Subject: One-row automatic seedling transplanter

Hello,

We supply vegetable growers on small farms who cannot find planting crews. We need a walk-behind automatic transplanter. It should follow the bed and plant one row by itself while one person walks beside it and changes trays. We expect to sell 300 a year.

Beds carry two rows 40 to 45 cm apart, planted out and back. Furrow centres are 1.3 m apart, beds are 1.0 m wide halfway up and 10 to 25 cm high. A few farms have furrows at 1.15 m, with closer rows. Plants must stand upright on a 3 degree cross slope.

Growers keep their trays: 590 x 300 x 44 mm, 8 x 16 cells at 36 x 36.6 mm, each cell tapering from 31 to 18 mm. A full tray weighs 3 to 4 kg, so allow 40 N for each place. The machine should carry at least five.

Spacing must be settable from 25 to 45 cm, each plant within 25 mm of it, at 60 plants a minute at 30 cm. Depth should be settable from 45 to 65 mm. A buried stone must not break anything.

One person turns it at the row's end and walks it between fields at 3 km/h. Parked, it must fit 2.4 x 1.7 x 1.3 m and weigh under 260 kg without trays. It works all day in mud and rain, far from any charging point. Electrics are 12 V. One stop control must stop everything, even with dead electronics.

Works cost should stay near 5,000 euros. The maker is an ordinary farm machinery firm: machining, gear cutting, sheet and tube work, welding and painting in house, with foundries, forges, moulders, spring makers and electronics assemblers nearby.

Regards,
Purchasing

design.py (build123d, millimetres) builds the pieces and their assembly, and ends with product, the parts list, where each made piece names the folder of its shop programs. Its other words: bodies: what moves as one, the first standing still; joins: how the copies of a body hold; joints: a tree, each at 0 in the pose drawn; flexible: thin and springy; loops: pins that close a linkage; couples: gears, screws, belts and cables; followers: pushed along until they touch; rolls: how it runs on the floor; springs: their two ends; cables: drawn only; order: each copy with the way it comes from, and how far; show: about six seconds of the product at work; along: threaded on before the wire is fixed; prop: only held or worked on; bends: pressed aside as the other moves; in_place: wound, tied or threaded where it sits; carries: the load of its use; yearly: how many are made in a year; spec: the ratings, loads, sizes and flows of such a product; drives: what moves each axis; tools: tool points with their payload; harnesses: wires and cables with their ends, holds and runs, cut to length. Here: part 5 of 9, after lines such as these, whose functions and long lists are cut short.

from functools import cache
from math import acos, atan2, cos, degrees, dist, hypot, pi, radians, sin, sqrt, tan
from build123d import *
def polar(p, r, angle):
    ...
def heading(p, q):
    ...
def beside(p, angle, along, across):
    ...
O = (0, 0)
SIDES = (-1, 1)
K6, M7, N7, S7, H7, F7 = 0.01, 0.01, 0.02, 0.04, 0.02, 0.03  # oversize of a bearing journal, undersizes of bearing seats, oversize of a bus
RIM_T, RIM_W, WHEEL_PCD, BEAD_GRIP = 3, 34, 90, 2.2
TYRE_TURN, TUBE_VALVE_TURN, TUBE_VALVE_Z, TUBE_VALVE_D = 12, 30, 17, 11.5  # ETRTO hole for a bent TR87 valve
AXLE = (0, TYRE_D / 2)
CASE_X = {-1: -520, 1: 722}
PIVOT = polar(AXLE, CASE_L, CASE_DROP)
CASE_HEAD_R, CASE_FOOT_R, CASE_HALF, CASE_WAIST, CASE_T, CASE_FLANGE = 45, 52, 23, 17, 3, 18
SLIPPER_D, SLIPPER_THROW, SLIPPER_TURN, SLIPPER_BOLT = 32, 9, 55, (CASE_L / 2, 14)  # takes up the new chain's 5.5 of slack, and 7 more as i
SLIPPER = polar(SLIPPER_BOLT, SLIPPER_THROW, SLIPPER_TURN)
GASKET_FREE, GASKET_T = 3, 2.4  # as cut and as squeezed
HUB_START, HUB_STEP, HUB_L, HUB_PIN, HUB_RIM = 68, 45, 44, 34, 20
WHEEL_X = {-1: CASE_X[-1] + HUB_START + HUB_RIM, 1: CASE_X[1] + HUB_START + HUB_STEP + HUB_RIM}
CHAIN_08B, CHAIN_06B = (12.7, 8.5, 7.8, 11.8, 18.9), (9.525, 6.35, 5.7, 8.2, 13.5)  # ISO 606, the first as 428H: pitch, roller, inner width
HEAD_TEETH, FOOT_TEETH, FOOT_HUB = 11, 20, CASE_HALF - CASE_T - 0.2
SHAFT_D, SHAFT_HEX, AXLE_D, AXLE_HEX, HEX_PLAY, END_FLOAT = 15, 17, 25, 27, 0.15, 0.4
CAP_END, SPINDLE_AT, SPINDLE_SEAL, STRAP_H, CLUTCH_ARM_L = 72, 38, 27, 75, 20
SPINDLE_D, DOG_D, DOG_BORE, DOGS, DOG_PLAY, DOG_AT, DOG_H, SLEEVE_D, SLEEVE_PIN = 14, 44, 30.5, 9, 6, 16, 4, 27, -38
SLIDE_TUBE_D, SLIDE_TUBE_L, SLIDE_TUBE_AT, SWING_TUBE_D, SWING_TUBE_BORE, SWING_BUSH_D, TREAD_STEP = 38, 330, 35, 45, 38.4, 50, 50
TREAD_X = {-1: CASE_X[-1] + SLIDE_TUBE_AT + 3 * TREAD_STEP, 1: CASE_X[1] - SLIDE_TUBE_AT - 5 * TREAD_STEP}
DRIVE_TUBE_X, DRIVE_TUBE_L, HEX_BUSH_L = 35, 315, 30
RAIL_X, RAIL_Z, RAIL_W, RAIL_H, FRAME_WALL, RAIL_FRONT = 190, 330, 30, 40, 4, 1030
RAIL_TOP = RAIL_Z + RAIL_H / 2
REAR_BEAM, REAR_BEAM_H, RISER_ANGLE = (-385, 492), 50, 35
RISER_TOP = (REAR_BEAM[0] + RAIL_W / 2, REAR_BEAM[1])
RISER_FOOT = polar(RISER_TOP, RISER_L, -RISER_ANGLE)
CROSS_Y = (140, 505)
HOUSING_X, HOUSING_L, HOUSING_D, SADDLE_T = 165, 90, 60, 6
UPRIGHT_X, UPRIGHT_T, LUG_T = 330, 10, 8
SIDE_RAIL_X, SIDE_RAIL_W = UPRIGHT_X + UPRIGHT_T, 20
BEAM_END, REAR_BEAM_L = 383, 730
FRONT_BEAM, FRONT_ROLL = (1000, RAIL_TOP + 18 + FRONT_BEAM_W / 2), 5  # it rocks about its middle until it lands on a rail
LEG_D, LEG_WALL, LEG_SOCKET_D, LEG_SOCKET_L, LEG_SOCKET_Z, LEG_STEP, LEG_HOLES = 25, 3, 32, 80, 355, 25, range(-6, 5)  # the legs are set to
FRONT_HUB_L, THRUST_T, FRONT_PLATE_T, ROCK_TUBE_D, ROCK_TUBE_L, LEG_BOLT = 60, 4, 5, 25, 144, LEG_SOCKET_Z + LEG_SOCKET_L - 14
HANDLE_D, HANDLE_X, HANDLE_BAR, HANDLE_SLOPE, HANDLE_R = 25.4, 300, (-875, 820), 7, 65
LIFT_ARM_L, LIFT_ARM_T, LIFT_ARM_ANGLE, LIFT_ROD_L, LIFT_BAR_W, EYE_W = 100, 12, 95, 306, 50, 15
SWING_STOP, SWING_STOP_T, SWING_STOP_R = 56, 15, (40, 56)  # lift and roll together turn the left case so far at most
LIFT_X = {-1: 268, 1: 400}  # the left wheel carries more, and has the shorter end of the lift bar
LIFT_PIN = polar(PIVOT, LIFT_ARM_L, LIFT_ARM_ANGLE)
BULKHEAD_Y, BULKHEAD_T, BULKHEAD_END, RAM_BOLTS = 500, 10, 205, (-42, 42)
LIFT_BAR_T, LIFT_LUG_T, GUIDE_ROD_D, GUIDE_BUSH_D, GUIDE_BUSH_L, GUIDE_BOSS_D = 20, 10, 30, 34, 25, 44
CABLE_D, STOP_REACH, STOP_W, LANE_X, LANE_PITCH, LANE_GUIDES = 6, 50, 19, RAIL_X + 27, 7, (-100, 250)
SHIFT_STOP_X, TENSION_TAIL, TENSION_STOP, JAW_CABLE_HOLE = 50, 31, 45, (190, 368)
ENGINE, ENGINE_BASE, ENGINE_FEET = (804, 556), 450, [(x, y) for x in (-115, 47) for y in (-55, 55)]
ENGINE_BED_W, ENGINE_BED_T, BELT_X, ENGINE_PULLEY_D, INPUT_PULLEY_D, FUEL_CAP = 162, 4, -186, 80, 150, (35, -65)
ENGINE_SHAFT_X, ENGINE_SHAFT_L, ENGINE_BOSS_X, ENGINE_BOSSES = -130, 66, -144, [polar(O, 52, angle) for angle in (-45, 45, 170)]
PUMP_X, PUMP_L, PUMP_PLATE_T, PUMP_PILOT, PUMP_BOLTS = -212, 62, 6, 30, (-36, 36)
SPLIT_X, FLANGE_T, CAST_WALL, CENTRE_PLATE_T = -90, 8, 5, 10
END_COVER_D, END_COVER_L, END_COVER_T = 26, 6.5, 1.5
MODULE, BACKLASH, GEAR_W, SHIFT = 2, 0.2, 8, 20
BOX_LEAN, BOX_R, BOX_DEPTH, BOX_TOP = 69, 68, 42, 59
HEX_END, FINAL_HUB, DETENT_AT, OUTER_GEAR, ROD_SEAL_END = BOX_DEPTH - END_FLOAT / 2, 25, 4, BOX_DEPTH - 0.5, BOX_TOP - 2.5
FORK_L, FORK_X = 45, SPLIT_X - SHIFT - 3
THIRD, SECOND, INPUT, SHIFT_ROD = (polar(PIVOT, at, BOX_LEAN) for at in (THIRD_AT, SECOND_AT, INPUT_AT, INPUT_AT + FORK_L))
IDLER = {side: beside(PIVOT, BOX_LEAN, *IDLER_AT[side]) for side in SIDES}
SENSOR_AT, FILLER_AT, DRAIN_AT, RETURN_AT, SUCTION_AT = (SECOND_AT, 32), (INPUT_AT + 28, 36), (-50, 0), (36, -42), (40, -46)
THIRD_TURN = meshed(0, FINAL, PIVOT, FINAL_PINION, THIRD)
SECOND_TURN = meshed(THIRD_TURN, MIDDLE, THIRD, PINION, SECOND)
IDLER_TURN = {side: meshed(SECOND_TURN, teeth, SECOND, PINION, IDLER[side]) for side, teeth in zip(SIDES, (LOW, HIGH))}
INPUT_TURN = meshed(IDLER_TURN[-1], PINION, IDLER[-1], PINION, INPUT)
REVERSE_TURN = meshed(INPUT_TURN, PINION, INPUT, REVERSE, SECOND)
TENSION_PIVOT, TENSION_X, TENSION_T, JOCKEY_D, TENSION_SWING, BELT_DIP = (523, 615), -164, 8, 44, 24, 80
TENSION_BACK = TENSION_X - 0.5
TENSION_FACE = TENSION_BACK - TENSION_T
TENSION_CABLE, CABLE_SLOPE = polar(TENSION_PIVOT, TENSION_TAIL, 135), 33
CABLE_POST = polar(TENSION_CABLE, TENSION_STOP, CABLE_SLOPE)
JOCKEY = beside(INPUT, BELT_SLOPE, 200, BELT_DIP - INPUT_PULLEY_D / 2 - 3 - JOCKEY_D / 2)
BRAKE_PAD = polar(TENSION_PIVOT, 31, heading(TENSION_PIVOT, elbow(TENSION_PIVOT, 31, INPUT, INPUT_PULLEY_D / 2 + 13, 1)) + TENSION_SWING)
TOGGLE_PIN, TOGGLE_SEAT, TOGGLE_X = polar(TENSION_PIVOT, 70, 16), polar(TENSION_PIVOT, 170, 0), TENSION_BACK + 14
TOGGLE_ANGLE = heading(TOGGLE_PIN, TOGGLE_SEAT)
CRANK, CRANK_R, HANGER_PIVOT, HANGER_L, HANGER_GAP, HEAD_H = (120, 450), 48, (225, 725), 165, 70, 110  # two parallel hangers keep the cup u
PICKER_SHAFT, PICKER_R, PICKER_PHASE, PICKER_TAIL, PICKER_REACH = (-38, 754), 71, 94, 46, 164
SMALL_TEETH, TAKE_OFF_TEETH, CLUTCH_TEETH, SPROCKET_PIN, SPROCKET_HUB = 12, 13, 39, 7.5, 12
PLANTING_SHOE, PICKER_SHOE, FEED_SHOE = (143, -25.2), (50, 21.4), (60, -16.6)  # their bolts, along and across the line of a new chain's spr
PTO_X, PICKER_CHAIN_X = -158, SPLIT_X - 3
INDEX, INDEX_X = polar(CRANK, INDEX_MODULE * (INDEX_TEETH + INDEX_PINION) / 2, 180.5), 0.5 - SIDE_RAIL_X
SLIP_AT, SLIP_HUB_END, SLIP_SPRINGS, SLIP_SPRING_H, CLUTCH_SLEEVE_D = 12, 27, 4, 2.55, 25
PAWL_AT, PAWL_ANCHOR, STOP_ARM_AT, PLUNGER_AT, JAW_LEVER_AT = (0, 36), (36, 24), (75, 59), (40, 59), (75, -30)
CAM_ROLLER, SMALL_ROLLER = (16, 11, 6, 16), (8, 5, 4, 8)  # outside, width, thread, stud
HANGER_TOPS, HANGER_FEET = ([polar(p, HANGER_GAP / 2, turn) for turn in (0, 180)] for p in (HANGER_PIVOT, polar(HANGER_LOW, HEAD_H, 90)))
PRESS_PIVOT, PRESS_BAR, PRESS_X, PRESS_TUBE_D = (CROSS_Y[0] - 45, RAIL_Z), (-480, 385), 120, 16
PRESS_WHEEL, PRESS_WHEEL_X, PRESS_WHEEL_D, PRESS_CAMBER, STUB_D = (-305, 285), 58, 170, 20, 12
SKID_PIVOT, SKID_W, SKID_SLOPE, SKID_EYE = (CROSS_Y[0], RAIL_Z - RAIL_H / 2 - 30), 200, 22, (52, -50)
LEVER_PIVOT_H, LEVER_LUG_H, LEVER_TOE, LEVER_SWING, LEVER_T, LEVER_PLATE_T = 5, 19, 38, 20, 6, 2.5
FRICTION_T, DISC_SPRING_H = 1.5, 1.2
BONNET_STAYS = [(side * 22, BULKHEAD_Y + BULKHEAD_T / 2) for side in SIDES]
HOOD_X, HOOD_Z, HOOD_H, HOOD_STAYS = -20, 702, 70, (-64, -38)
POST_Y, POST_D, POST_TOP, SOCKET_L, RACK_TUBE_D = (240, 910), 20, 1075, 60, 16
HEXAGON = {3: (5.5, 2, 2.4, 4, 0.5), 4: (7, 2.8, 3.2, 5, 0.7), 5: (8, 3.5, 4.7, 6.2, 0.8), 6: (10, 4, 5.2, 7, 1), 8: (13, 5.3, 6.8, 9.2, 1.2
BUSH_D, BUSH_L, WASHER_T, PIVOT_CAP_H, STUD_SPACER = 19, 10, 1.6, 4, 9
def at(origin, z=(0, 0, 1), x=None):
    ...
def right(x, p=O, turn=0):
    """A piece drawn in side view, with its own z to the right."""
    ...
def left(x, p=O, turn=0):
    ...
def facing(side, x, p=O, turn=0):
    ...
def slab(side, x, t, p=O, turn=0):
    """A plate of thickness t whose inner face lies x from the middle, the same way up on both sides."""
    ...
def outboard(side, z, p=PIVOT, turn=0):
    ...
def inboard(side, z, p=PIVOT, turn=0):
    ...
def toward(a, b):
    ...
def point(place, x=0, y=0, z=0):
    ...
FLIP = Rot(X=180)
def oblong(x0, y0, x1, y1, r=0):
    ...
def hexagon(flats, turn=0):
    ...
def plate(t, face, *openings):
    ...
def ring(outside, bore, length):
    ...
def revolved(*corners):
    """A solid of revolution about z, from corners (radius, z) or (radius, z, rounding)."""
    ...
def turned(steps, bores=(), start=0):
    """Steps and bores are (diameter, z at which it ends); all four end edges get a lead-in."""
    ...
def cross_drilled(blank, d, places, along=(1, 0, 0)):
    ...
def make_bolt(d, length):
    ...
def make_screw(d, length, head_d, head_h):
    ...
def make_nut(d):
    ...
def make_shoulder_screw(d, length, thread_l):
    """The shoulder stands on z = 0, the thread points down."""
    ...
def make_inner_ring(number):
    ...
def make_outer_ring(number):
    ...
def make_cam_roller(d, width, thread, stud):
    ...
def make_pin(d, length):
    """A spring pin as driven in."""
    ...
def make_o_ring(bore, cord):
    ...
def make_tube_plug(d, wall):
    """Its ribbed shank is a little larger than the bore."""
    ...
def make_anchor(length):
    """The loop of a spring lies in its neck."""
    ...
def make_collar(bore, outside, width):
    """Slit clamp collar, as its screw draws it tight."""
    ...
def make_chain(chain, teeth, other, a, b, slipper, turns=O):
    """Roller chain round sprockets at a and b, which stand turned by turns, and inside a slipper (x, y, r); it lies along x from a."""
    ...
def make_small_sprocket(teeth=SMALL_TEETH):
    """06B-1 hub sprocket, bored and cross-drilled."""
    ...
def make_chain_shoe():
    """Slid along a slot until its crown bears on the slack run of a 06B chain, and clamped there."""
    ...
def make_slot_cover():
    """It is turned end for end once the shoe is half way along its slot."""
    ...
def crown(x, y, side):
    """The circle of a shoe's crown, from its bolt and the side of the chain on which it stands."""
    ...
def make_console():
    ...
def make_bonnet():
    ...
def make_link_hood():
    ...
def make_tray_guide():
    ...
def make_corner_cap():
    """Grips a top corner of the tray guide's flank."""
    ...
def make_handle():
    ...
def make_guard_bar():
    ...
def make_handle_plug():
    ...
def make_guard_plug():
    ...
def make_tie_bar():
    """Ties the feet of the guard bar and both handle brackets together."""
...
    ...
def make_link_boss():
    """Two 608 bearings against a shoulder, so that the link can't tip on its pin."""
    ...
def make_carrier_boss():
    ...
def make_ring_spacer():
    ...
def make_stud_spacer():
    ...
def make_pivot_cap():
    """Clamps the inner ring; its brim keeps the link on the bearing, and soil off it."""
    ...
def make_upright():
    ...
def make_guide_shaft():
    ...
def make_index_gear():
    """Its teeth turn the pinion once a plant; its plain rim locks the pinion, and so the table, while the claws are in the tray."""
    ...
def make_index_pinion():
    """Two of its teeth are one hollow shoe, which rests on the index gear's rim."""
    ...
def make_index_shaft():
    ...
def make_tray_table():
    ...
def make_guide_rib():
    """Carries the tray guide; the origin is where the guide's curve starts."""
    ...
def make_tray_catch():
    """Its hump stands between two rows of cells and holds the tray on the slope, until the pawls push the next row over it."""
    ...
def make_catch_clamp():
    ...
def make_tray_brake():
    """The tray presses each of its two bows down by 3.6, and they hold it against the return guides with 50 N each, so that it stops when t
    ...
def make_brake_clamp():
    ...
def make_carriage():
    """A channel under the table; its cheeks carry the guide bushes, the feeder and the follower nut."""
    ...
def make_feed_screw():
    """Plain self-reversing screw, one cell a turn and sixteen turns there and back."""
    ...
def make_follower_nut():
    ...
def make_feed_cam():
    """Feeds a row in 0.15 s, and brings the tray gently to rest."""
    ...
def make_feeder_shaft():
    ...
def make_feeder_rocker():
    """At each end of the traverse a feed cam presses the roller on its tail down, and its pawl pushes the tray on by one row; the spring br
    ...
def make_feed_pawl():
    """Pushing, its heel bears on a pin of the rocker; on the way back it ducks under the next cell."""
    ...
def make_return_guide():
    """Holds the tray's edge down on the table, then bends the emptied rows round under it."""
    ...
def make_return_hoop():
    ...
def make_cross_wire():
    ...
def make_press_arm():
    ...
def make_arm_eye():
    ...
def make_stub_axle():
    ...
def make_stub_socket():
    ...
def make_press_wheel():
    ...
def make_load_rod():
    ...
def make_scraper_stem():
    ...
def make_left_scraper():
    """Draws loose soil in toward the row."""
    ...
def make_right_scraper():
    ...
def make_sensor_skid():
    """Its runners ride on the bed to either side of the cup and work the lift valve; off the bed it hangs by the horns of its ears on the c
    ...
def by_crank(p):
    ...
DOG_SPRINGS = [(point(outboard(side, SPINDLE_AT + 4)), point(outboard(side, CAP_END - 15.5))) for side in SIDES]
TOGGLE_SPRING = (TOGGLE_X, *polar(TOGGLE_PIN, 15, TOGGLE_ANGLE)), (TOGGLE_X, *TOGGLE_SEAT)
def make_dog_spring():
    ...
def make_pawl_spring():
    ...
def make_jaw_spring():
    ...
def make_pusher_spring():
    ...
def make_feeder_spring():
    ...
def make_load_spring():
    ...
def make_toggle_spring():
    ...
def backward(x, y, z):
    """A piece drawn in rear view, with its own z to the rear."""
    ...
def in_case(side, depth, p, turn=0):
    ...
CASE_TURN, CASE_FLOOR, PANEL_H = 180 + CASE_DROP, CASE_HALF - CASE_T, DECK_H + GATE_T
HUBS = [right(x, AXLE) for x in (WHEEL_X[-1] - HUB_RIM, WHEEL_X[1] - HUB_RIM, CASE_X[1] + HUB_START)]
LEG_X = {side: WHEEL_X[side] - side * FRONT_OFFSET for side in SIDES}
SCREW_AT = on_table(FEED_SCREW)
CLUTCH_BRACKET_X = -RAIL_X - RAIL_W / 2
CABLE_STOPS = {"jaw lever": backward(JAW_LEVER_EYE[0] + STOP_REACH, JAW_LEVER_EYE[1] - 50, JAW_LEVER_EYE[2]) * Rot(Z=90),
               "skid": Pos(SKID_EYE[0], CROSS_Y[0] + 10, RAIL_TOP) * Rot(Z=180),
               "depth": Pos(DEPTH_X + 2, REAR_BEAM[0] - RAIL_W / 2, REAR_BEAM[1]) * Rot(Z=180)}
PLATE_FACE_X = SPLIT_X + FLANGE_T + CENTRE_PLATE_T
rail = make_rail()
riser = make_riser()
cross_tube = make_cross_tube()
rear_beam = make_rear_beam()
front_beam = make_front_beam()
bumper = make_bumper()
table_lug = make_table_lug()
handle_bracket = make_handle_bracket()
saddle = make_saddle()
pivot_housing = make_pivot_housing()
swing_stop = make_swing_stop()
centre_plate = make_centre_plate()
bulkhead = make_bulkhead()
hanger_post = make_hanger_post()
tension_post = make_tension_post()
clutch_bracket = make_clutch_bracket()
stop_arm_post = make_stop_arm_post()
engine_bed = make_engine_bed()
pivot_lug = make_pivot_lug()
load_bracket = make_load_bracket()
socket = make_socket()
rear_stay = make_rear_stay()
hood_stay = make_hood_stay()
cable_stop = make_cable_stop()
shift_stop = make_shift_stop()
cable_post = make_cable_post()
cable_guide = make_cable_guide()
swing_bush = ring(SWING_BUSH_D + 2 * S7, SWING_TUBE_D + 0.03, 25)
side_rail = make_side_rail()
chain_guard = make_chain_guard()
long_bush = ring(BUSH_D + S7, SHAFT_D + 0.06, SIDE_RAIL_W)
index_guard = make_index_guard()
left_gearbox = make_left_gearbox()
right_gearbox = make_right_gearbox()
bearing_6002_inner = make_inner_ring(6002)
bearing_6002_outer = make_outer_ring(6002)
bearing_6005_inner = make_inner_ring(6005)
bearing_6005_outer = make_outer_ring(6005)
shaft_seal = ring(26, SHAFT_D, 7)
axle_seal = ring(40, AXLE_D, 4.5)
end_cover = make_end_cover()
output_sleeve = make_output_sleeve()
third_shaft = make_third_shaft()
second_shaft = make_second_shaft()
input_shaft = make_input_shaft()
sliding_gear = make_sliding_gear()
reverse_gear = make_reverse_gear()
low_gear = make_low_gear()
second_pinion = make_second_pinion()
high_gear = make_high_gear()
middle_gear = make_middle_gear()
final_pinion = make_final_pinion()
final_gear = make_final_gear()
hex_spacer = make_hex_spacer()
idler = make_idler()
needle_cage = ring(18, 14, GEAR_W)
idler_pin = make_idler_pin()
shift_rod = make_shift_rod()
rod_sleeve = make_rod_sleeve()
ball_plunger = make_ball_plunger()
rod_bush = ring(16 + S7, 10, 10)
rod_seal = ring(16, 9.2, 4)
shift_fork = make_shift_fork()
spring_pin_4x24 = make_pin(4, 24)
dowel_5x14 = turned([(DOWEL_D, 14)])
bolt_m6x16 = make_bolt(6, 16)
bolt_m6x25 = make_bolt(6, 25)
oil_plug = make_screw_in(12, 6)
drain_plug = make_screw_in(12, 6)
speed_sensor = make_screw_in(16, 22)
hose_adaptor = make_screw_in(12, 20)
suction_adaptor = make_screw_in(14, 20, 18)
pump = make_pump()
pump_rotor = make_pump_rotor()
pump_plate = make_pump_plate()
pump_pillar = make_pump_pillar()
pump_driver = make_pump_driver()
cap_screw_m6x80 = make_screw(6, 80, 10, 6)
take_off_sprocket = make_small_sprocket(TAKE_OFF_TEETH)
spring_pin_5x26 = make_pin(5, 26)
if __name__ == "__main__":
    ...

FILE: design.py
    input_pulley = cross_drilled(make_pulley(INPUT_PULLEY_D, SHAFT_D), 5, [17])
    spring_pin_5x30 = make_pin(5, 30)
    engine = make_engine()
    engine_shaft = make_engine_shaft()
    engine_pulley = make_engine_pulley()
    bolt_m8x30 = make_bolt(8, 30)
    nut_m8 = make_nut(8)
    belt = make_belt()
    tension_arm = make_tension_arm()
    toggle_rod = make_toggle_rod()
    toggle_seat = make_toggle_seat()
    toggle_spring = make_toggle_spring()
    stud_spacer = make_stud_spacer()
    shoulder_screw_8x10x15 = make_shoulder_screw(8, 10, 15)
    shoulder_screw_10x9x10 = make_shoulder_screw(10, 9, 10)
    jockey = turned([(JOCKEY_D, 21)], [(10, 21)])
    shoulder_screw_10x22x8 = make_shoulder_screw(10, 22, 8)
    brake_pad = make_brake_pad()
    large_washer = ring(18, 6.4, WASHER_T)
    bolt_m6x30 = make_bolt(6, 30)
    belt_guard = make_belt_guard()
    guard_stay = make_guard_stay()
    clutch_cover = make_clutch_cover()
    cover_stay = make_cover_stay()
    bolt_m6x10 = make_bolt(6, 10)
    regulator = make_regulator()
    left_swing_tube = make_left_swing_tube()
    right_swing_tube = make_right_swing_tube()
    lift_arm = make_lift_arm()
    tread_collar = make_tread_collar()
    collar_45 = make_collar(SWING_TUBE_D, 63, 12)
    tread_screw = make_tread_screw()
    case_shell = make_case_shell()
    case_gasket = make_case_gasket()
    head_boss = make_head_boss()
    slide_tube = make_slide_tube()
    axle_boss = make_axle_boss()
    clutch_cap = make_clutch_cap()
    bolt_m5x16 = make_bolt(5, 16)
    nut_m5 = make_nut(5)
    left_shaft = make_left_shaft()
    right_shaft = make_right_shaft()
    drive_tube = make_drive_tube()
    hex_bush = make_hex_bush()
    head_sprocket = make_head_sprocket()
    head_sleeve = make_head_sleeve()
    spring_seat = make_spring_seat()
    dog_collar = make_dog_collar()
    dog_spring = make_dog_spring()
    clutch_spindle = make_clutch_spindle()
    clutch_arm = make_clutch_arm()
    spindle_seal = make_o_ring(11.5, 1.5)
    clutch_strap = make_clutch_strap()
    bolt_m5x10 = make_bolt(5, 10)
    wheel_axle = make_wheel_axle()
    short_axle = make_short_axle()
    sealing_cap = make_sealing_cap()
    foot_sprocket = make_foot_sprocket()
    wheel_chain = make_chain(CHAIN_08B, HEAD_TEETH, FOOT_TEETH, PIVOT, AXLE, (*SLIPPER, SLIPPER_D / 2))
    chain_slipper = make_chain_slipper()
    grease_plug = turned([(7.6, -CASE_T), (6.6, 0), (11, 1.5)], start=-CASE_T - 2)
    spring_pin_4x8 = make_pin(4, 8)
    nut_m6 = make_nut(6)
    wheel_hub = make_wheel_hub()
    hub_flange = make_hub_flange()
    spring_pin_8x40 = make_pin(8, 40)
    rim_half = make_rim_half()
    valve_rim_half = make_valve_rim_half()
    tyre = make_tyre()
    flank_disc = make_flank_disc()
    bolt_m8x16 = make_bolt(8, 16)
    bolt_m8x12 = make_bolt(8, 12)
    front_sleeve = make_front_sleeve()
    front_leg = make_front_leg()
    leg_socket = make_leg_socket()
    leg_plug = make_tube_plug(LEG_D, LEG_WALL)
    front_plate = make_front_plate()
    rock_tube = make_rock_tube()
    rock_bush = ring(18 + S7, 16.03, 20)
    shoulder_screw_16x150x18 = make_shoulder_screw(16, 150, 18)
    bolt_m8x45 = make_bolt(8, 45)
    roller_arm = make_roller_arm()
    bolt_m8x60 = make_bolt(8, 60)
    front_wheel = make_front_wheel()
    front_tyre = make_front_tyre()
    thrust_ring = make_thrust_ring()
    roller_stem = make_roller_stem()
    guide_roller = make_guide_roller()
    collar_20 = make_collar(POST_D, 36, 12)
    bolt_m6x35 = make_bolt(6, 35)
    lift_cylinder = make_lift_cylinder()
    lift_ram = make_lift_ram()
    bolt_m8x25 = make_bolt(8, 25)
    lift_bar = make_lift_bar()
    lift_lug = make_lift_lug()
    shoulder_screw_16x40x18 = make_shoulder_screw(16, 40, 18)
    nut_m12 = make_nut(12)
    guide_rod = make_guide_rod()
    spring_pin_5x50 = make_pin(5, 50)
    guide_bracket = make_guide_bracket()
    guide_boss = make_guide_boss()
    guide_bush = ring(GUIDE_BUSH_D + 2 * S7, GUIDE_ROD_D + 0.05, GUIDE_BUSH_L)
    lift_rod = make_lift_rod()
    roll_cylinder = make_roll_cylinder()
    roll_ram = make_roll_ram()
    shoulder_screw_16x16x12 = make_shoulder_screw(16, 16, 12)
    valve_block = make_valve()
    valve_spool = make_valve_spool()
    valve_stop = make_valve_stop()
    depth_rocker = make_depth_rocker()
    sheath_lug = make_sheath_lug()
    sensor_lever = make_sensor_lever()
    bolt_m8x20 = make_bolt(8, 20)
    sensor_skid = make_sensor_skid()
    shoulder_screw_10x3x8 = make_shoulder_screw(10, 3, 8)
    left_planting_case = make_left_planting_case()
    right_planting_case = make_right_planting_case()
    planting_shaft = make_planting_shaft()
    picker_shaft = make_picker_shaft()
    picker_chain = make_chain(CHAIN_06B, SMALL_TEETH, SMALL_TEETH, CRANK, PICKER_SHAFT, crown(*PICKER_SHOE, 1))
    clutch_sleeve = make_clutch_sleeve()
    clutch_sprocket = make_clutch_sprocket()
    slip_hub = make_slip_hub()
    slip_spring = make_slip_spring()
    support_washer = ring(35, CLUTCH_SLEEVE_D, 2)
    circlip = make_circlip()
    chain_shoe = make_chain_shoe()
    shoe_bracket = make_shoe_bracket()
    slot_cover = make_slot_cover()

    washer_m5 = ring(10, 5.3, 1)
    bolt_m5x35 = make_bolt(5, 35)
    bolt_m5x45 = make_bolt(5, 45)
    ratchet = make_ratchet()
    collar_15 = make_collar(SHAFT_D, 30, 12)
    planting_chain = make_chain(CHAIN_06B, CLUTCH_TEETH, TAKE_OFF_TEETH, CRANK, SECOND, crown(*PLANTING_SHOE, -1), (0, SECOND_TURN))
    clutch_disc = make_clutch_disc()
    jaw_cam = make_jaw_cam()
    cup_crank = make_cup_crank()
    picker_crank = make_picker_crank()
    pin_hub = make_pin_hub()
    clutch_pawl = make_clutch_pawl()
    shoulder_screw_8x7x6 = make_shoulder_screw(8, 7, 6)
    short_anchor = make_anchor(14)
    long_anchor = make_anchor(22)
    clutch_stop = turned([(6, 14)])
    pawl_spring = make_pawl_spring()
    stop_arm = make_stop_arm()
    back_stop = make_back_stop()
    back_stop_post = make_back_stop_post()
    solenoid = make_solenoid()
    plunger = make_plunger()
    spring_pin_5x14 = make_pin(5, 14)
    bolt_m5x12 = make_bolt(5, 12)
    jaw_lever = make_jaw_lever()
    cam_roller = make_cam_roller(*CAM_ROLLER)
    washer_m6 = ring(12, 6.4, WASHER_T)
    roller_nut = plate(HEXAGON[6][2], hexagon(HEXAGON[6][0]), (0, 0, 6))
    lower_link = make_lower_link()
    upper_link = make_upper_link()
    hanger = make_hanger()
    link_head = make_link_head()
    carrier = make_carrier()
    steering_link = make_steering_link()
    picker_arm = make_picker_arm()
    pivot_spacer = make_pivot_spacer()
    link_boss = make_link_boss()
    carrier_boss = make_carrier_boss()
    ring_spacer = make_ring_spacer()
    bolt_m8x35 = make_bolt(8, 35)
    pivot_cap = make_pivot_cap()
    bolt_m8x22 = make_bolt(8, 22)
    bearing_608_inner = make_inner_ring(608)
    bearing_608_outer = make_outer_ring(608)
    cup_frame = make_cup_frame()
    cup_stop = make_cup_stop()
    funnel = make_funnel()
    jaw = make_jaw()
    jaw_yoke = make_jaw_yoke()
    shoulder_screw_5x4_5x4 = make_shoulder_screw(5, 4.5, 4)
    jaw_spring = make_jaw_spring()
    picker_pin = make_picker_pin()
    pusher_cam = make_pusher_cam()
    spring_pin_3x20 = make_pin(3, 20)
    claw_block = make_claw_block()
    left_claw = make_left_claw()
    right_claw = make_right_claw()
    claw_spacer = make_claw_spacer()
    cap_screw_m4x55 = make_screw(4, 55, 7, 4)
    pusher_yoke = make_pusher_yoke()
    pusher_rod = make_pusher_rod()
    pusher_pad = make_pusher_pad()
    pad_screw = make_screw(4, 8, 7.6, 2.2)
    pusher_roller = make_cam_roller(*SMALL_ROLLER)
    pusher_spring = make_pusher_spring()
    upright = make_upright()
    bolt_m8x50 = make_bolt(8, 50)
    index_gear = make_index_gear()
    index_pinion = make_index_pinion()
    index_shaft = make_index_shaft()
    index_sprocket = make_small_sprocket(SMALL_TEETH)
    guide_shaft = make_guide_shaft()
    feed_screw = make_feed_screw()
    follower_nut = make_follower_nut()
    feed_cam = make_feed_cam()
    feed_chain = make_chain(CHAIN_06B, SMALL_TEETH, SMALL_TEETH, INDEX, SCREW_AT, crown(*FEED_SHOE, -1))
    tray_table = make_tray_table()
    carriage = make_carriage()
    return_guide = make_return_guide()
    cross_wire = make_cross_wire()
    return_hoop = make_return_hoop()
    guide_rib = make_guide_rib()
    tray_guide = make_tray_guide()
    button_screw_m5x12 = make_screw(5, 12, 9.5, 2.75)
    feeder_shaft = make_feeder_shaft()
    feeder_rocker = make_feeder_rocker()
    feeder_anchor = make_anchor(30)
    stop_pin = turned([(4, 14)])
    feed_pawl = make_feed_pawl()
    shoulder_screw_6x4_5x5 = make_shoulder_screw(6, 4.5, 5)
    feeder_spring = make_feeder_spring()
    tray_catch = make_tray_catch()
    catch_clamp = make_catch_clamp()
    tray_brake = make_tray_brake()
    brake_clamp = make_brake_clamp()
    button_screw_m5x16 = make_screw(5, 16, 9.5, 2.75)
    corner_cap = make_corner_cap()
    press_arm = make_press_arm()
    arm_eye = make_arm_eye()
    shoulder_screw_10x9x8 = make_shoulder_screw(10, 9, 8)
    stub_axle = make_stub_axle()
    stub_socket = make_stub_socket()
    press_wheel = make_press_wheel()
    collar_12 = make_collar(STUB_D, 24, 10)
    load_rod = make_load_rod()
    load_spring = make_load_spring()
    scraper_stem = make_scraper_stem()
    bolt_m6x45 = make_bolt(6, 45)
    left_scraper = make_left_scraper()
    right_scraper = make_right_scraper()
    handle = make_handle()
    handle_tie = make_handle_tie()
    lever_plate = make_lever_plate()
    lever_lug = make_lever_lug()
    bolt_m8x40 = make_bolt(8, 40)
    guard_bar = make_guard_bar()
    tie_bar = make_tie_bar()
    handle_plug = make_handle_plug()
    guard_plug = make_guard_plug()
    gear_lever = make_gear_lever()
    long_lever = make_long_lever()
    short_lever = make_short_lever()
    depth_lever = make_depth_lever()
    friction_washer = ring(24, 8.4, FRICTION_T)
    disc_spring = ring(20, 8.2, DISC_SPRING_H)
    red_grip = make_grip(80, 17, 23, 58)
    green_grip = make_grip(76, 17, 22, 58)
    grey_grip = make_grip(75, 13, 32, 45)
    orange_grip = make_grip(28, 12, 15, 20)
    pink_grip = make_grip(22, 19, 25, 12)
    black_grip = make_grip(52, 15, 23, 40)
    console_post = make_console_post()
    console = make_console()
    gear_gate = make_gear_gate()
    clutch_gate = make_clutch_gate()
    depth_gate = make_depth_gate()
    panel_plate = make_panel_plate()
    switch_plate = make_switch_plate()
    gate_screw = make_screw(3, 10, 5.6, 2.4)
    nut_m3 = make_nut(3)
    lever_bezel = revolved((25.5, -8), (26.6, -8), (27.5, -4.8), (26.9, -4.8), (26.9, 0), (31, 0), (31, 3, 2), (25.5, 3))
    keypad = make_keypad()
    keypad_keys = make_keypad_keys()
    display = make_display()
    stop_knob = make_stop_knob()
    stop_switch = make_stop_switch()
    choke_knob = make_choke_knob()
    nut_m10 = make_nut(10)
    standoff = ring(4.2, 3, 10)
    controller = make_controller()
    board_screw = make_screw(3, 6, 5.6, 2.4)
    lever_sensor = plate(7, oblong(-5, -8, 5, 20, 1), (0, 0, 4.3))
    magnet = ring(5, 0, 5)
    cap_screw_m4x16 = make_screw(4, 16, 7, 4)
    nut_m4 = make_nut(4)
    grommet = turned([(21.5, -LEVER_PLATE_T), (20, 0), (25, 2)], [(16, 2)], -LEVER_PLATE_T - 2)
    lever_saddle = make_lever_saddle()
    hand_lever = make_hand_lever()
    lever_cap = make_lever_cap()
    cap_screw_m4x20 = make_screw(4, 20, 7, 4)
    bonnet = make_bonnet()
    link_hood = make_link_hood()
    cover_screw = make_screw(6, 12, 10.5, 3.3)
    rack_post = make_rack_post()
    post_plug = make_tube_plug(POST_D, 3)
    shelf_arm = make_shelf_arm()
    shelf = make_shelf()
    long_rack_arm = make_long_rack_arm()
    short_rack_arm = make_short_rack_arm()
    arm_plug = make_tube_plug(RACK_TUBE_D, 2)
    rack_side = make_rack_side()
    rack_rung = make_rack_rung()
    plug_tray = make_tray()
    seedlings = make_seedlings()

    assembly = Compound(children=[
        # Welded frame
        *[backward(side * RAIL_X, RAIL_FRONT, RAIL_Z) * rail for side in SIDES],  # Rail
        *[at((side * RAIL_X, *RISER_FOOT), (0, *polar(O, -1, -RISER_ANGLE)), (1, 0, 0)) * riser for side in SIDES],  # Riser
        *[right(RAIL_W / 2 - RAIL_X, (y, RAIL_Z)) * cross_tube for y in CROSS_Y],  # Cross tube
        right(-BEAM_END, REAR_BEAM) * rear_beam,  # Rear beam-1
        right(LEG_X[-1] - 45, FRONT_BEAM) * front_beam,  # Front beam-1
        backward(0, RAIL_FRONT + FRONT_PLATE_T, RAIL_Z) * front_plate,  # Front plate-1
        Pos(0, RAIL_FRONT + FRONT_PLATE_T, RAIL_Z) * bumper,  # Bumper-1
        *[slab(side, UPRIGHT_X - LUG_T, LUG_T, RISER_TOP) * table_lug for side in SIDES],  # Table lug
        *[slab(side, HANDLE_X + HANDLE_D / 2, 5, REAR_BEAM) * handle_bracket for side in SIDES],  # Handle bracket
        *[slab(side, x, SADDLE_T, PIVOT) * saddle for side in SIDES for x in (RAIL_X - RAIL_W / 2 - SADDLE_T, RAIL_X + RAIL_W / 2)],  # Saddle
        *[facing(side, side * HOUSING_X, PIVOT) * pivot_housing for side in SIDES],  # Pivot housing
        backward(0, PIVOT[0] + SWING_STOP_T / 2, PIVOT[1]) * swing_stop,  # Swing stop-1
        right(SPLIT_X + FLANGE_T, PIVOT) * centre_plate,  # Centre plate-1
        backward(0, BULKHEAD_Y + BULKHEAD_T, LIFT_PIN[1]) * bulkhead,  # Bulkhead-1
        *[right(PLATE_FACE_X, p) * hanger_post for p in HANGER_TOPS],  # Hanger post
        left(SPLIT_X + FLANGE_T, TENSION_PIVOT) * tension_post,  # Tension post-1
        right(CLUTCH_BRACKET_X - 6, CRANK) * clutch_bracket,  # Clutch bracket-1
        right(CLUTCH_BRACKET_X, by_crank(STOP_ARM_AT)) * stop_arm_post,  # Stop arm post-1
        Pos(0, ENGINE[0], ENGINE_BASE - ENGINE_BED_T) * engine_bed,  # Engine bed-1
        *[slab(side, PRESS_X - 12.5, 8, PRESS_PIVOT, 180) * pivot_lug for side in SIDES],  # Pivot lug
        *[slab(side, SKID_W / 2 - 10.5, 8, SKID_PIVOT, -90) * pivot_lug for side in SIDES],  # Pivot lug
        Pos(0, REAR_BEAM[0], REAR_BEAM[1] + REAR_BEAM_H / 2) * load_bracket,  # Load bracket-1
        *[Pos(-RAIL_X, y, RAIL_TOP) * socket for y in POST_Y],  # Socket
        *[Pos(*p, LIFT_PIN[1] + 60) * rear_stay for p in BONNET_STAYS],  # Rear stay
        *[Pos(x, HANGER_TOPS[0][0], HANGER_PIVOT[1] + 10) * hood_stay for x in HOOD_STAYS],  # Hood stay
        *[place * cable_stop for place in CABLE_STOPS.values()],  # Cable stop
        right(SHIFT_STOP_X, (BULKHEAD_Y, LIFT_PIN[1])) * shift_stop,  # Shift stop-1
        left(SPLIT_X + FLANGE_T, CABLE_POST, CABLE_SLOPE) * cable_post,  # Cable post-1
        *[at((side * (RAIL_X + RAIL_W / 2), y, RAIL_Z), (0, 1, 0), (side, 0, 0)) * cable_guide for side in SIDES for y in LANE_GUIDES],  # Cable guide
        *[facing(side, side * x, PIVOT) * swing_bush for side in SIDES for x in (HOUSING_X, HOUSING_X + HOUSING_L - 25)],  # Swing bush
        at((-SIDE_RAIL_X - SIDE_RAIL_W / 2, *polar(RISER_TOP, 3, SIDE_RAIL_ANGLE)), (0, *polar(O, 1, SIDE_RAIL_ANGLE)), (1, 0, 0)) * side_rail,  # Side rail-1
        right(-SIDE_RAIL_X, INDEX, FEED_LEAN) * chain_guard,  # Chain guard-1
        right(-SIDE_RAIL_X - SIDE_RAIL_W - 1.5, CRANK) * index_guard,  # Index guard-1
        *[left(-SIDE_RAIL_X, p) * long_bush for p in (CRANK, INDEX)],  # Long bush
        # Gearbox
        in_case(-1, 0, PIVOT, BOX_LEAN) * left_gearbox,  # Left gearbox-1
        in_case(1, 0, PIVOT, BOX_LEAN) * right_gearbox,  # Right gearbox-1
        *[in_case(-1, BOX_DEPTH, p) * bearing_6002_inner for p in (THIRD, SECOND, INPUT)],  # Bearing 6002 inner
        *[in_case(-1, BOX_DEPTH, p) * bearing_6002_outer for p in (THIRD, SECOND, INPUT)],  # Bearing 6002 outer
        in_case(-1, BOX_DEPTH, PIVOT) * bearing_6005_inner,  # Bearing 6005 inner-1
        in_case(-1, BOX_DEPTH, PIVOT) * bearing_6005_outer,  # Bearing 6005 outer-1
        *[in_case(1, BOX_DEPTH, p) * bearing_6002_inner for p in (THIRD, SECOND, INPUT)],  # Bearing 6002 inner
        *[in_case(1, BOX_DEPTH, p) * bearing_6002_outer for p in (THIRD, SECOND, INPUT)],  # Bearing 6002 outer
        in_case(1, BOX_DEPTH, PIVOT) * bearing_6005_inner,  # Bearing 6005 inner-2
        in_case(1, BOX_DEPTH, PIVOT) * bearing_6005_outer,  # Bearing 6005 outer-2
        *[in_case(-1, BOX_TOP - 7, p) * shaft_seal for p in (SECOND, INPUT)],  # Shaft seal
        *[in_case(side, BOX_TOP - 4.5, PIVOT) * axle_seal for side in SIDES],  # Axle seal
        in_case(-1, BOX_TOP - END_COVER_L, THIRD) * end_cover,  # End cover-1
        right(SPLIT_X, PIVOT) * output_sleeve,  # Output sleeve-1
        right(SPLIT_X, THIRD, THIRD_TURN) * third_shaft,  # Third shaft-1
        right(SPLIT_X, SECOND, SECOND_TURN) * second_shaft,  # Second shaft-1
        right(SPLIT_X, INPUT, INPUT_TURN) * input_shaft,  # Input shaft-1
        right(SPLIT_X - OUTER_GEAR, INPUT, INPUT_TURN) * sliding_gear,  # Sliding gear-1
        right(SPLIT_X - OUTER_GEAR + SHIFT, SECOND, REVERSE_TURN) * reverse_gear,  # Reverse gear-1
        right(SPLIT_X - OUTER_GEAR, SECOND, SECOND_TURN) * low_gear,  # Low gear-1
        right(SPLIT_X - 4.5, SECOND, SECOND_TURN) * second_pinion,  # Second pinion-1
        right(SPLIT_X + OUTER_GEAR - GEAR_W, SECOND, SECOND_TURN) * high_gear,  # High gear-1
        right(SPLIT_X - 3.5, THIRD, THIRD_TURN) * middle_gear,  # Middle gear-1
        left(SPLIT_X - 3.5, THIRD, THIRD_TURN) * final_pinion,  # Final pinion-1
        right(SPLIT_X - 18.5, PIVOT) * final_gear,  # Final gear-1
        *[in_case(side, FINAL_HUB + 0.1, PIVOT) * hex_spacer for side in SIDES],  # Hex spacer
        *[in_case(side, OUTER_GEAR - GEAR_W, IDLER[side], IDLER_TURN[side]) * idler for side in SIDES],  # Idler
        *[in_case(side, OUTER_GEAR - GEAR_W, IDLER[side]) * needle_cage for side in SIDES],  # Needle cage
        *[facing(-side, SPLIT_X + side * BOX_DEPTH, IDLER[side]) * idler_pin for side in SIDES],  # Idler pin
        right(SPLIT_X - SHIFT, SHIFT_ROD, BOX_LEAN) * shift_rod,  # Shift rod-1
        in_case(-1, BOX_DEPTH, SHIFT_ROD, BOX_LEAN) * rod_sleeve,  # Rod sleeve-1
        *[in_case(-1, BOX_DEPTH - DETENT_AT, SHIFT_ROD, BOX_LEAN) * Rot(X=side * 90) * ball_plunger for side in SIDES],  # Ball plunger
        in_case(1, BOX_DEPTH, SHIFT_ROD) * rod_bush,  # Rod bush-1
        in_case(1, ROD_SEAL_END - 4, SHIFT_ROD) * rod_seal,  # Rod seal-1
        right(FORK_X, INPUT, BOX_LEAN) * shift_fork,  # Shift fork-1
        right(FORK_X, SHIFT_ROD, BOX_LEAN) * Rot(X=90) * spring_pin_4x24,  # Spring pin 4x24-1
        *[right(SPLIT_X, p) * Pos(Z=-7) * dowel_5x14 for p in CASE_DOWELS],  # Dowel 5x14
        *[left(SPLIT_X - FLANGE_T, p) * bolt_m6x16 for p in CASE_SCREWS],  # Bolt M6x16
        *[left(SPLIT_X - FLANGE_T, p) * bolt_m6x25 for p in CASE_MOUNTS],  # Bolt M6x25
        in_case(-1, BOX_TOP, beside(PIVOT, BOX_LEAN, *FILLER_AT)) * oil_plug,  # Oil plug-1
        in_case(-1, BOX_TOP, beside(PIVOT, BOX_LEAN, *DRAIN_AT)) * drain_plug,  # Drain plug-1
        in_case(1, BOX_TOP, beside(PIVOT, BOX_LEAN, *SENSOR_AT)) * speed_sensor,  # Speed sensor-1
        in_case(1, BOX_TOP, beside(PIVOT, BOX_LEAN, *RETURN_AT)) * hose_adaptor,  # Hose adaptor-1
        in_case(-1, BOX_TOP, beside(PIVOT, BOX_LEAN, *SUCTION_AT)) * suction_adaptor,  # Suction adaptor-1
        left(PTO_X, SECOND, SECOND_TURN) * take_off_sprocket,  # Take off sprocket-1
        right(BELT_X, INPUT, INPUT_TURN) * input_pulley,  # Input pulley-1
        right(BELT_X + 17, INPUT, INPUT_TURN) * Rot(Y=90) * spring_pin_5x30,  # Spring pin 5x30-1
        # Engine and belt clutch
        Pos(0, ENGINE[0], ENGINE_BASE) * engine,  # Engine-1
        left(ENGINE_SHAFT_X, ENGINE) * engine_shaft,  # Engine shaft-1
        right(BELT_X, ENGINE) * engine_pulley,  # Engine pulley-1
        left(ENGINE_SHAFT_X - ENGINE_SHAFT_L, ENGINE) * pump_driver,  # Pump driver-1
        *[right(PUMP_X + PUMP_PLATE_T, ENGINE) * Pos(*p) * pump_pillar for p in ENGINE_BOSSES],  # Pump pillar
        right(PUMP_X, ENGINE) * pump_plate,  # Pump plate-1
        *[right(PUMP_X, ENGINE) * Pos(*p) * FLIP * cap_screw_m6x80 for p in ENGINE_BOSSES],  # Cap screw M6x80
        left(PUMP_X, ENGINE) * pump,  # Pump-1
        left(PUMP_X, ENGINE) * pump_rotor,  # Pump rotor-1
        *[left(PUMP_X - 10, ENGINE) * Pos(Y=y) * bolt_m6x16 for y in PUMP_BOLTS],  # Bolt M6x16
        *[Pos(x, ENGINE[0] + y, ENGINE_BASE - ENGINE_BED_T) * FLIP * bolt_m8x30 for x, y in ENGINE_FEET],  # Bolt M8x30
        *[Pos(x, ENGINE[0] + y, ENGINE_BASE - ENGINE_BED_T) * FLIP * Pos(Z=-ENGINE_BED_T - 12) * FLIP * nut_m8 for x, y in ENGINE_FEET],  # Nut M8
        right(BELT_X, INPUT, heading(INPUT, ENGINE)) * belt,  # Belt-1
        right(TENSION_FACE, TENSION_PIVOT) * tension_arm,  # Tension arm-1
        left(TENSION_X, TENSION_PIVOT) * shoulder_screw_10x9x10,  # Shoulder screw 10x9x10-1
        right(TENSION_BACK, TOGGLE_PIN) * stud_spacer,  # Stud spacer-1
        right(TENSION_BACK + STUD_SPACER, TOGGLE_PIN) * shoulder_screw_8x10x15,  # Shoulder screw 8x10x15-1
        right(TOGGLE_X, TOGGLE_PIN, TOGGLE_ANGLE) * toggle_rod,  # Toggle rod-1
        toward(*TOGGLE_SPRING) * toggle_spring,  # Toggle spring-1
        at(TOGGLE_SPRING[1], (0, *polar(O, 1, TOGGLE_ANGLE)), (1, 0, 0)) * toggle_seat,  # Toggle seat-1
        left(TENSION_FACE - 0.5, JOCKEY) * jockey,  # Jockey-1
        left(TENSION_FACE, JOCKEY) * shoulder_screw_10x22x8,  # Shoulder screw 10x22x8-1
        left(TENSION_FACE, BRAKE_PAD) * brake_pad,  # Brake pad-1
        left(TENSION_FACE - 22, BRAKE_PAD) * large_washer,  # Large washer-1
        left(TENSION_FACE - 22 - WASHER_T, BRAKE_PAD) * bolt_m6x30,  # Bolt M6x30-1
        right(BELT_GUARD_X, ENGINE) * belt_guard,  # Belt guard-1
        *[Pos(x, y, ENGINE_BASE + 1.5) * bolt_m6x10 for x, y in GUARD_FEET],  # Bolt M6x10
        right(BELT_GUARD_X + 1.5, GUARD_STAY) * guard_stay,  # Guard stay-1
        left(BELT_GUARD_X, GUARD_STAY) * bolt_m6x10,  # Bolt M6x10-3
        *[left(CLUTCH_BRACKET_X - 6, by_crank(p)) * cover_stay for p in COVER_STAYS],  # Cover stay
        right(CLUTCH_BRACKET_X - 7.5 - COVER_STAY_L, CRANK) * clutch_cover,  # Clutch cover-1
        *[left(CLUTCH_BRACKET_X - 7.5 - COVER_STAY_L, by_crank(p)) * bolt_m6x10 for p in COVER_STAYS],  # Bolt M6x10
        Pos(*REGULATOR, ENGINE_BASE) * regulator,  # Regulator-1
        *[Pos(REGULATOR[0], REGULATOR[1] + y, ENGINE_BASE + 4) * bolt_m6x10 for y in (-38, 38)],  # Bolt M6x10
        # Swing tubes and chain cases
        left(13 - HOUSING_X, PIVOT) * left_swing_tube,  # Left swing tube-1
        right(HOUSING_X - 13, PIVOT) * right_swing_tube,  # Right swing tube-1
        *[slab(side, LIFT_X[side] - LIFT_ARM_T, LIFT_ARM_T, PIVOT, LIFT_ARM_ANGLE) * lift_arm for side in SIDES],  # Lift arm
        *[facing(side, TREAD_X[side], PIVOT) * tread_collar for side in SIDES],  # Tread collar
        *[facing(side, side * (HOUSING_X - 12.5), PIVOT) * collar_45 for side in SIDES],  # Collar 45
        right(HOUSING_X + HOUSING_L + 0.5, PIVOT) * collar_45,  # Collar 45-3
        *[facing(side, TREAD_X[side], PIVOT, turn) * Pos(30, 0, z) * Rot(Y=90) * tread_screw for side in SIDES for turn in (0, 180) for z in (0, TREAD_STEP / 2)],  # Tread screw

        *[inboard(side, 0, PIVOT, CASE_TURN) * case_shell for side in SIDES],  # Case shell
        *[outboard(side, 0, PIVOT, CASE_TURN) * case_shell for side in SIDES],  # Case shell
        *[inboard(side, -GASKET_FREE / 2, PIVOT, CASE_TURN) * case_gasket for side in SIDES],  # Case gasket
        *[inboard(side, CASE_FLOOR) * head_boss for side in SIDES],  # Head boss
        *[inboard(side, SLIDE_TUBE_AT) * slide_tube for side in SIDES],  # Slide tube
        *[inboard(side, CASE_FLOOR, AXLE) * axle_boss for side in SIDES],  # Axle boss
        *[outboard(side, CASE_FLOOR, AXLE) * axle_boss for side in SIDES],  # Axle boss
        *[outboard(side, 0, PIVOT, 90) * clutch_cap for side in SIDES],  # Clutch cap
        *[outboard(side, GASKET_T / 2 + CASE_T, PIVOT, CASE_TURN) * Pos(*p) * bolt_m5x16 for side in SIDES for p in CASE_BOLTS],  # Bolt M5x16
        *[outboard(side, GASKET_T / 2 + CASE_T, PIVOT, CASE_TURN) * Pos(*p) * Pos(Z=-GASKET_T - 2 * CASE_T) * FLIP * nut_m5 for side in SIDES for p in CASE_BOLTS],  # Nut M5
        outboard(-1, 0) * left_shaft,  # Left shaft-1
        outboard(1, 0) * right_shaft,  # Right shaft-1
        *[outboard(side, 0) * head_sleeve for side in SIDES],  # Head sleeve
        *[outboard(side, SLEEVE_PIN) * Rot(X=90) * spring_pin_4x24 for side in SIDES],  # Spring pin 4x24
        *[inboard(side, CASE_FLOOR) * bearing_6005_inner for side in SIDES],  # Bearing 6005 inner
        *[inboard(side, CASE_FLOOR) * bearing_6005_outer for side in SIDES],  # Bearing 6005 outer
        *[outboard(side, CAP_END - 13) * bearing_6002_inner for side in SIDES],  # Bearing 6002 inner
        *[outboard(side, CAP_END - 13) * bearing_6002_outer for side in SIDES],  # Bearing 6002 outer
        right(DRIVE_TUBE_X, PIVOT) * drive_tube,  # Drive tube-1
        *[right(DRIVE_TUBE_X + x, PIVOT) * hex_bush for x in (-HEX_BUSH_L, DRIVE_TUBE_L)],  # Hex bush
        Pos(DRIVE_TUBE_X - HEX_BUSH_L / 2, *PIVOT) * spring_pin_5x26,  # Spring pin 5x26-1
        *[inboard(side, 0) * head_sprocket for side in SIDES],  # Head sprocket
        *[outboard(side, CAP_END - 15.5) * spring_seat for side in SIDES],  # Spring seat
        *[outboard(side, 0) * dog_collar for side in SIDES],  # Dog collar
        *[toward(*ends) * dog_spring for ends in DOG_SPRINGS],  # Dog spring
        *[at(point(outboard(side, SPINDLE_AT)), x=(side, 0, 0)) * clutch_spindle for side in SIDES],  # Clutch spindle
        *[at(point(outboard(side, SPINDLE_AT)), x=(side, 0, 0)) * Pos(Z=STRAP_H - 9) * clutch_arm for side in SIDES],  # Clutch arm
        *[at(point(outboard(side, SPINDLE_AT))) * Pos(Z=SPINDLE_SEAL) * spindle_seal for side in SIDES],  # Spindle seal
        *[outboard(side, CAP_END, PIVOT, 90) * clutch_strap for side in SIDES],  # Clutch strap
        *[outboard(side, CAP_END + 3, PIVOT, 90) * Pos(Y=y) * bolt_m5x10 for side in SIDES for y in (-24, 24)],  # Bolt M5x10
        right(CASE_X[-1], AXLE) * short_axle,  # Short axle-1
        right(CASE_X[1], AXLE) * wheel_axle,  # Wheel axle-1
        *[inboard(side, CASE_FLOOR, AXLE) * bearing_6005_inner for side in SIDES],  # Bearing 6005 inner
        *[inboard(side, CASE_FLOOR, AXLE) * bearing_6005_outer for side in SIDES],  # Bearing 6005 outer
        *[outboard(side, CASE_FLOOR, AXLE) * bearing_6005_inner for side in SIDES],  # Bearing 6005 inner
        *[outboard(side, CASE_FLOOR, AXLE) * bearing_6005_outer for side in SIDES],  # Bearing 6005 outer
        *[right(CASE_X[side] + CASE_FLOOR + 15, AXLE) * axle_seal for side in SIDES],  # Axle seal
        *[left(CASE_X[side] - CASE_FLOOR - 14, AXLE) * sealing_cap for side in SIDES],  # Sealing cap
        *[right(CASE_X[side], AXLE) * foot_sprocket for side in SIDES],  # Foot sprocket
        *[right(CASE_X[side], PIVOT, CASE_TURN) * wheel_chain for side in SIDES],  # Wheel chain
        *[right(CASE_X[side] - CASE_WAIST + CASE_T, beside(PIVOT, CASE_TURN, *SLIPPER), CASE_TURN + SLIPPER_TURN) * chain_slipper for side in SIDES],  # Chain slipper
        *[inboard(side, CASE_WAIST, beside(PIVOT, CASE_TURN, *SLIPPER_BOLT)) * bolt_m6x45 for side in SIDES],  # Bolt M6x45
        *[outboard(side, CASE_WAIST, beside(PIVOT, CASE_TURN, *SLIPPER_BOLT)) * nut_m6 for side in SIDES],  # Nut M6
        *[face(side, CASE_WAIST, beside(PIVOT, CASE_TURN, SLIPPER_BOLT[0], -SLIPPER_BOLT[1])) * grease_plug for side in SIDES for face in (inboard, outboard)],  # Grease plug
        *[right(CASE_X[side], beside(PIVOT, CASE_TURN, *p)) * spring_pin_4x8 for side in SIDES for p in CASE_PINS],  # Spring pin 4x8
        # Wheels and guide rollers
        *[hub * wheel_hub for hub in HUBS],  # Wheel hub
        *[hub * Pos(Z=HUB_RIM - RIM_T - 8) * hub_flange for hub in HUBS],  # Hub flange
        *[hub * Pos(Z=HUB_PIN) * Rot(Y=90) * spring_pin_8x40 for hub in HUBS],  # Spring pin 8x40
        *[left(WHEEL_X[side], AXLE) * rim_half for side in SIDES],  # Rim half
        *[right(WHEEL_X[side], AXLE) * valve_rim_half for side in SIDES],  # Valve rim half
        *[right(WHEEL_X[side], AXLE, TYRE_TURN) * tyre for side in SIDES],  # Tyre
        HUBS[2] * Pos(Z=HUB_RIM - RIM_T - 8) * FLIP * flank_disc,  # Flank disc-1
        *[right(WHEEL_X[side] + RIM_T, AXLE) * Pos(*p) * bolt_m8x16 for side in SIDES for p in WHEEL_BOLTS],  # Bolt M8x16
        *[right(WHEEL_X[side] + RIM_T, AXLE) * Pos(*p) * bolt_m8x16 for side in SIDES for p in RIM_BOLTS],  # Bolt M8x16
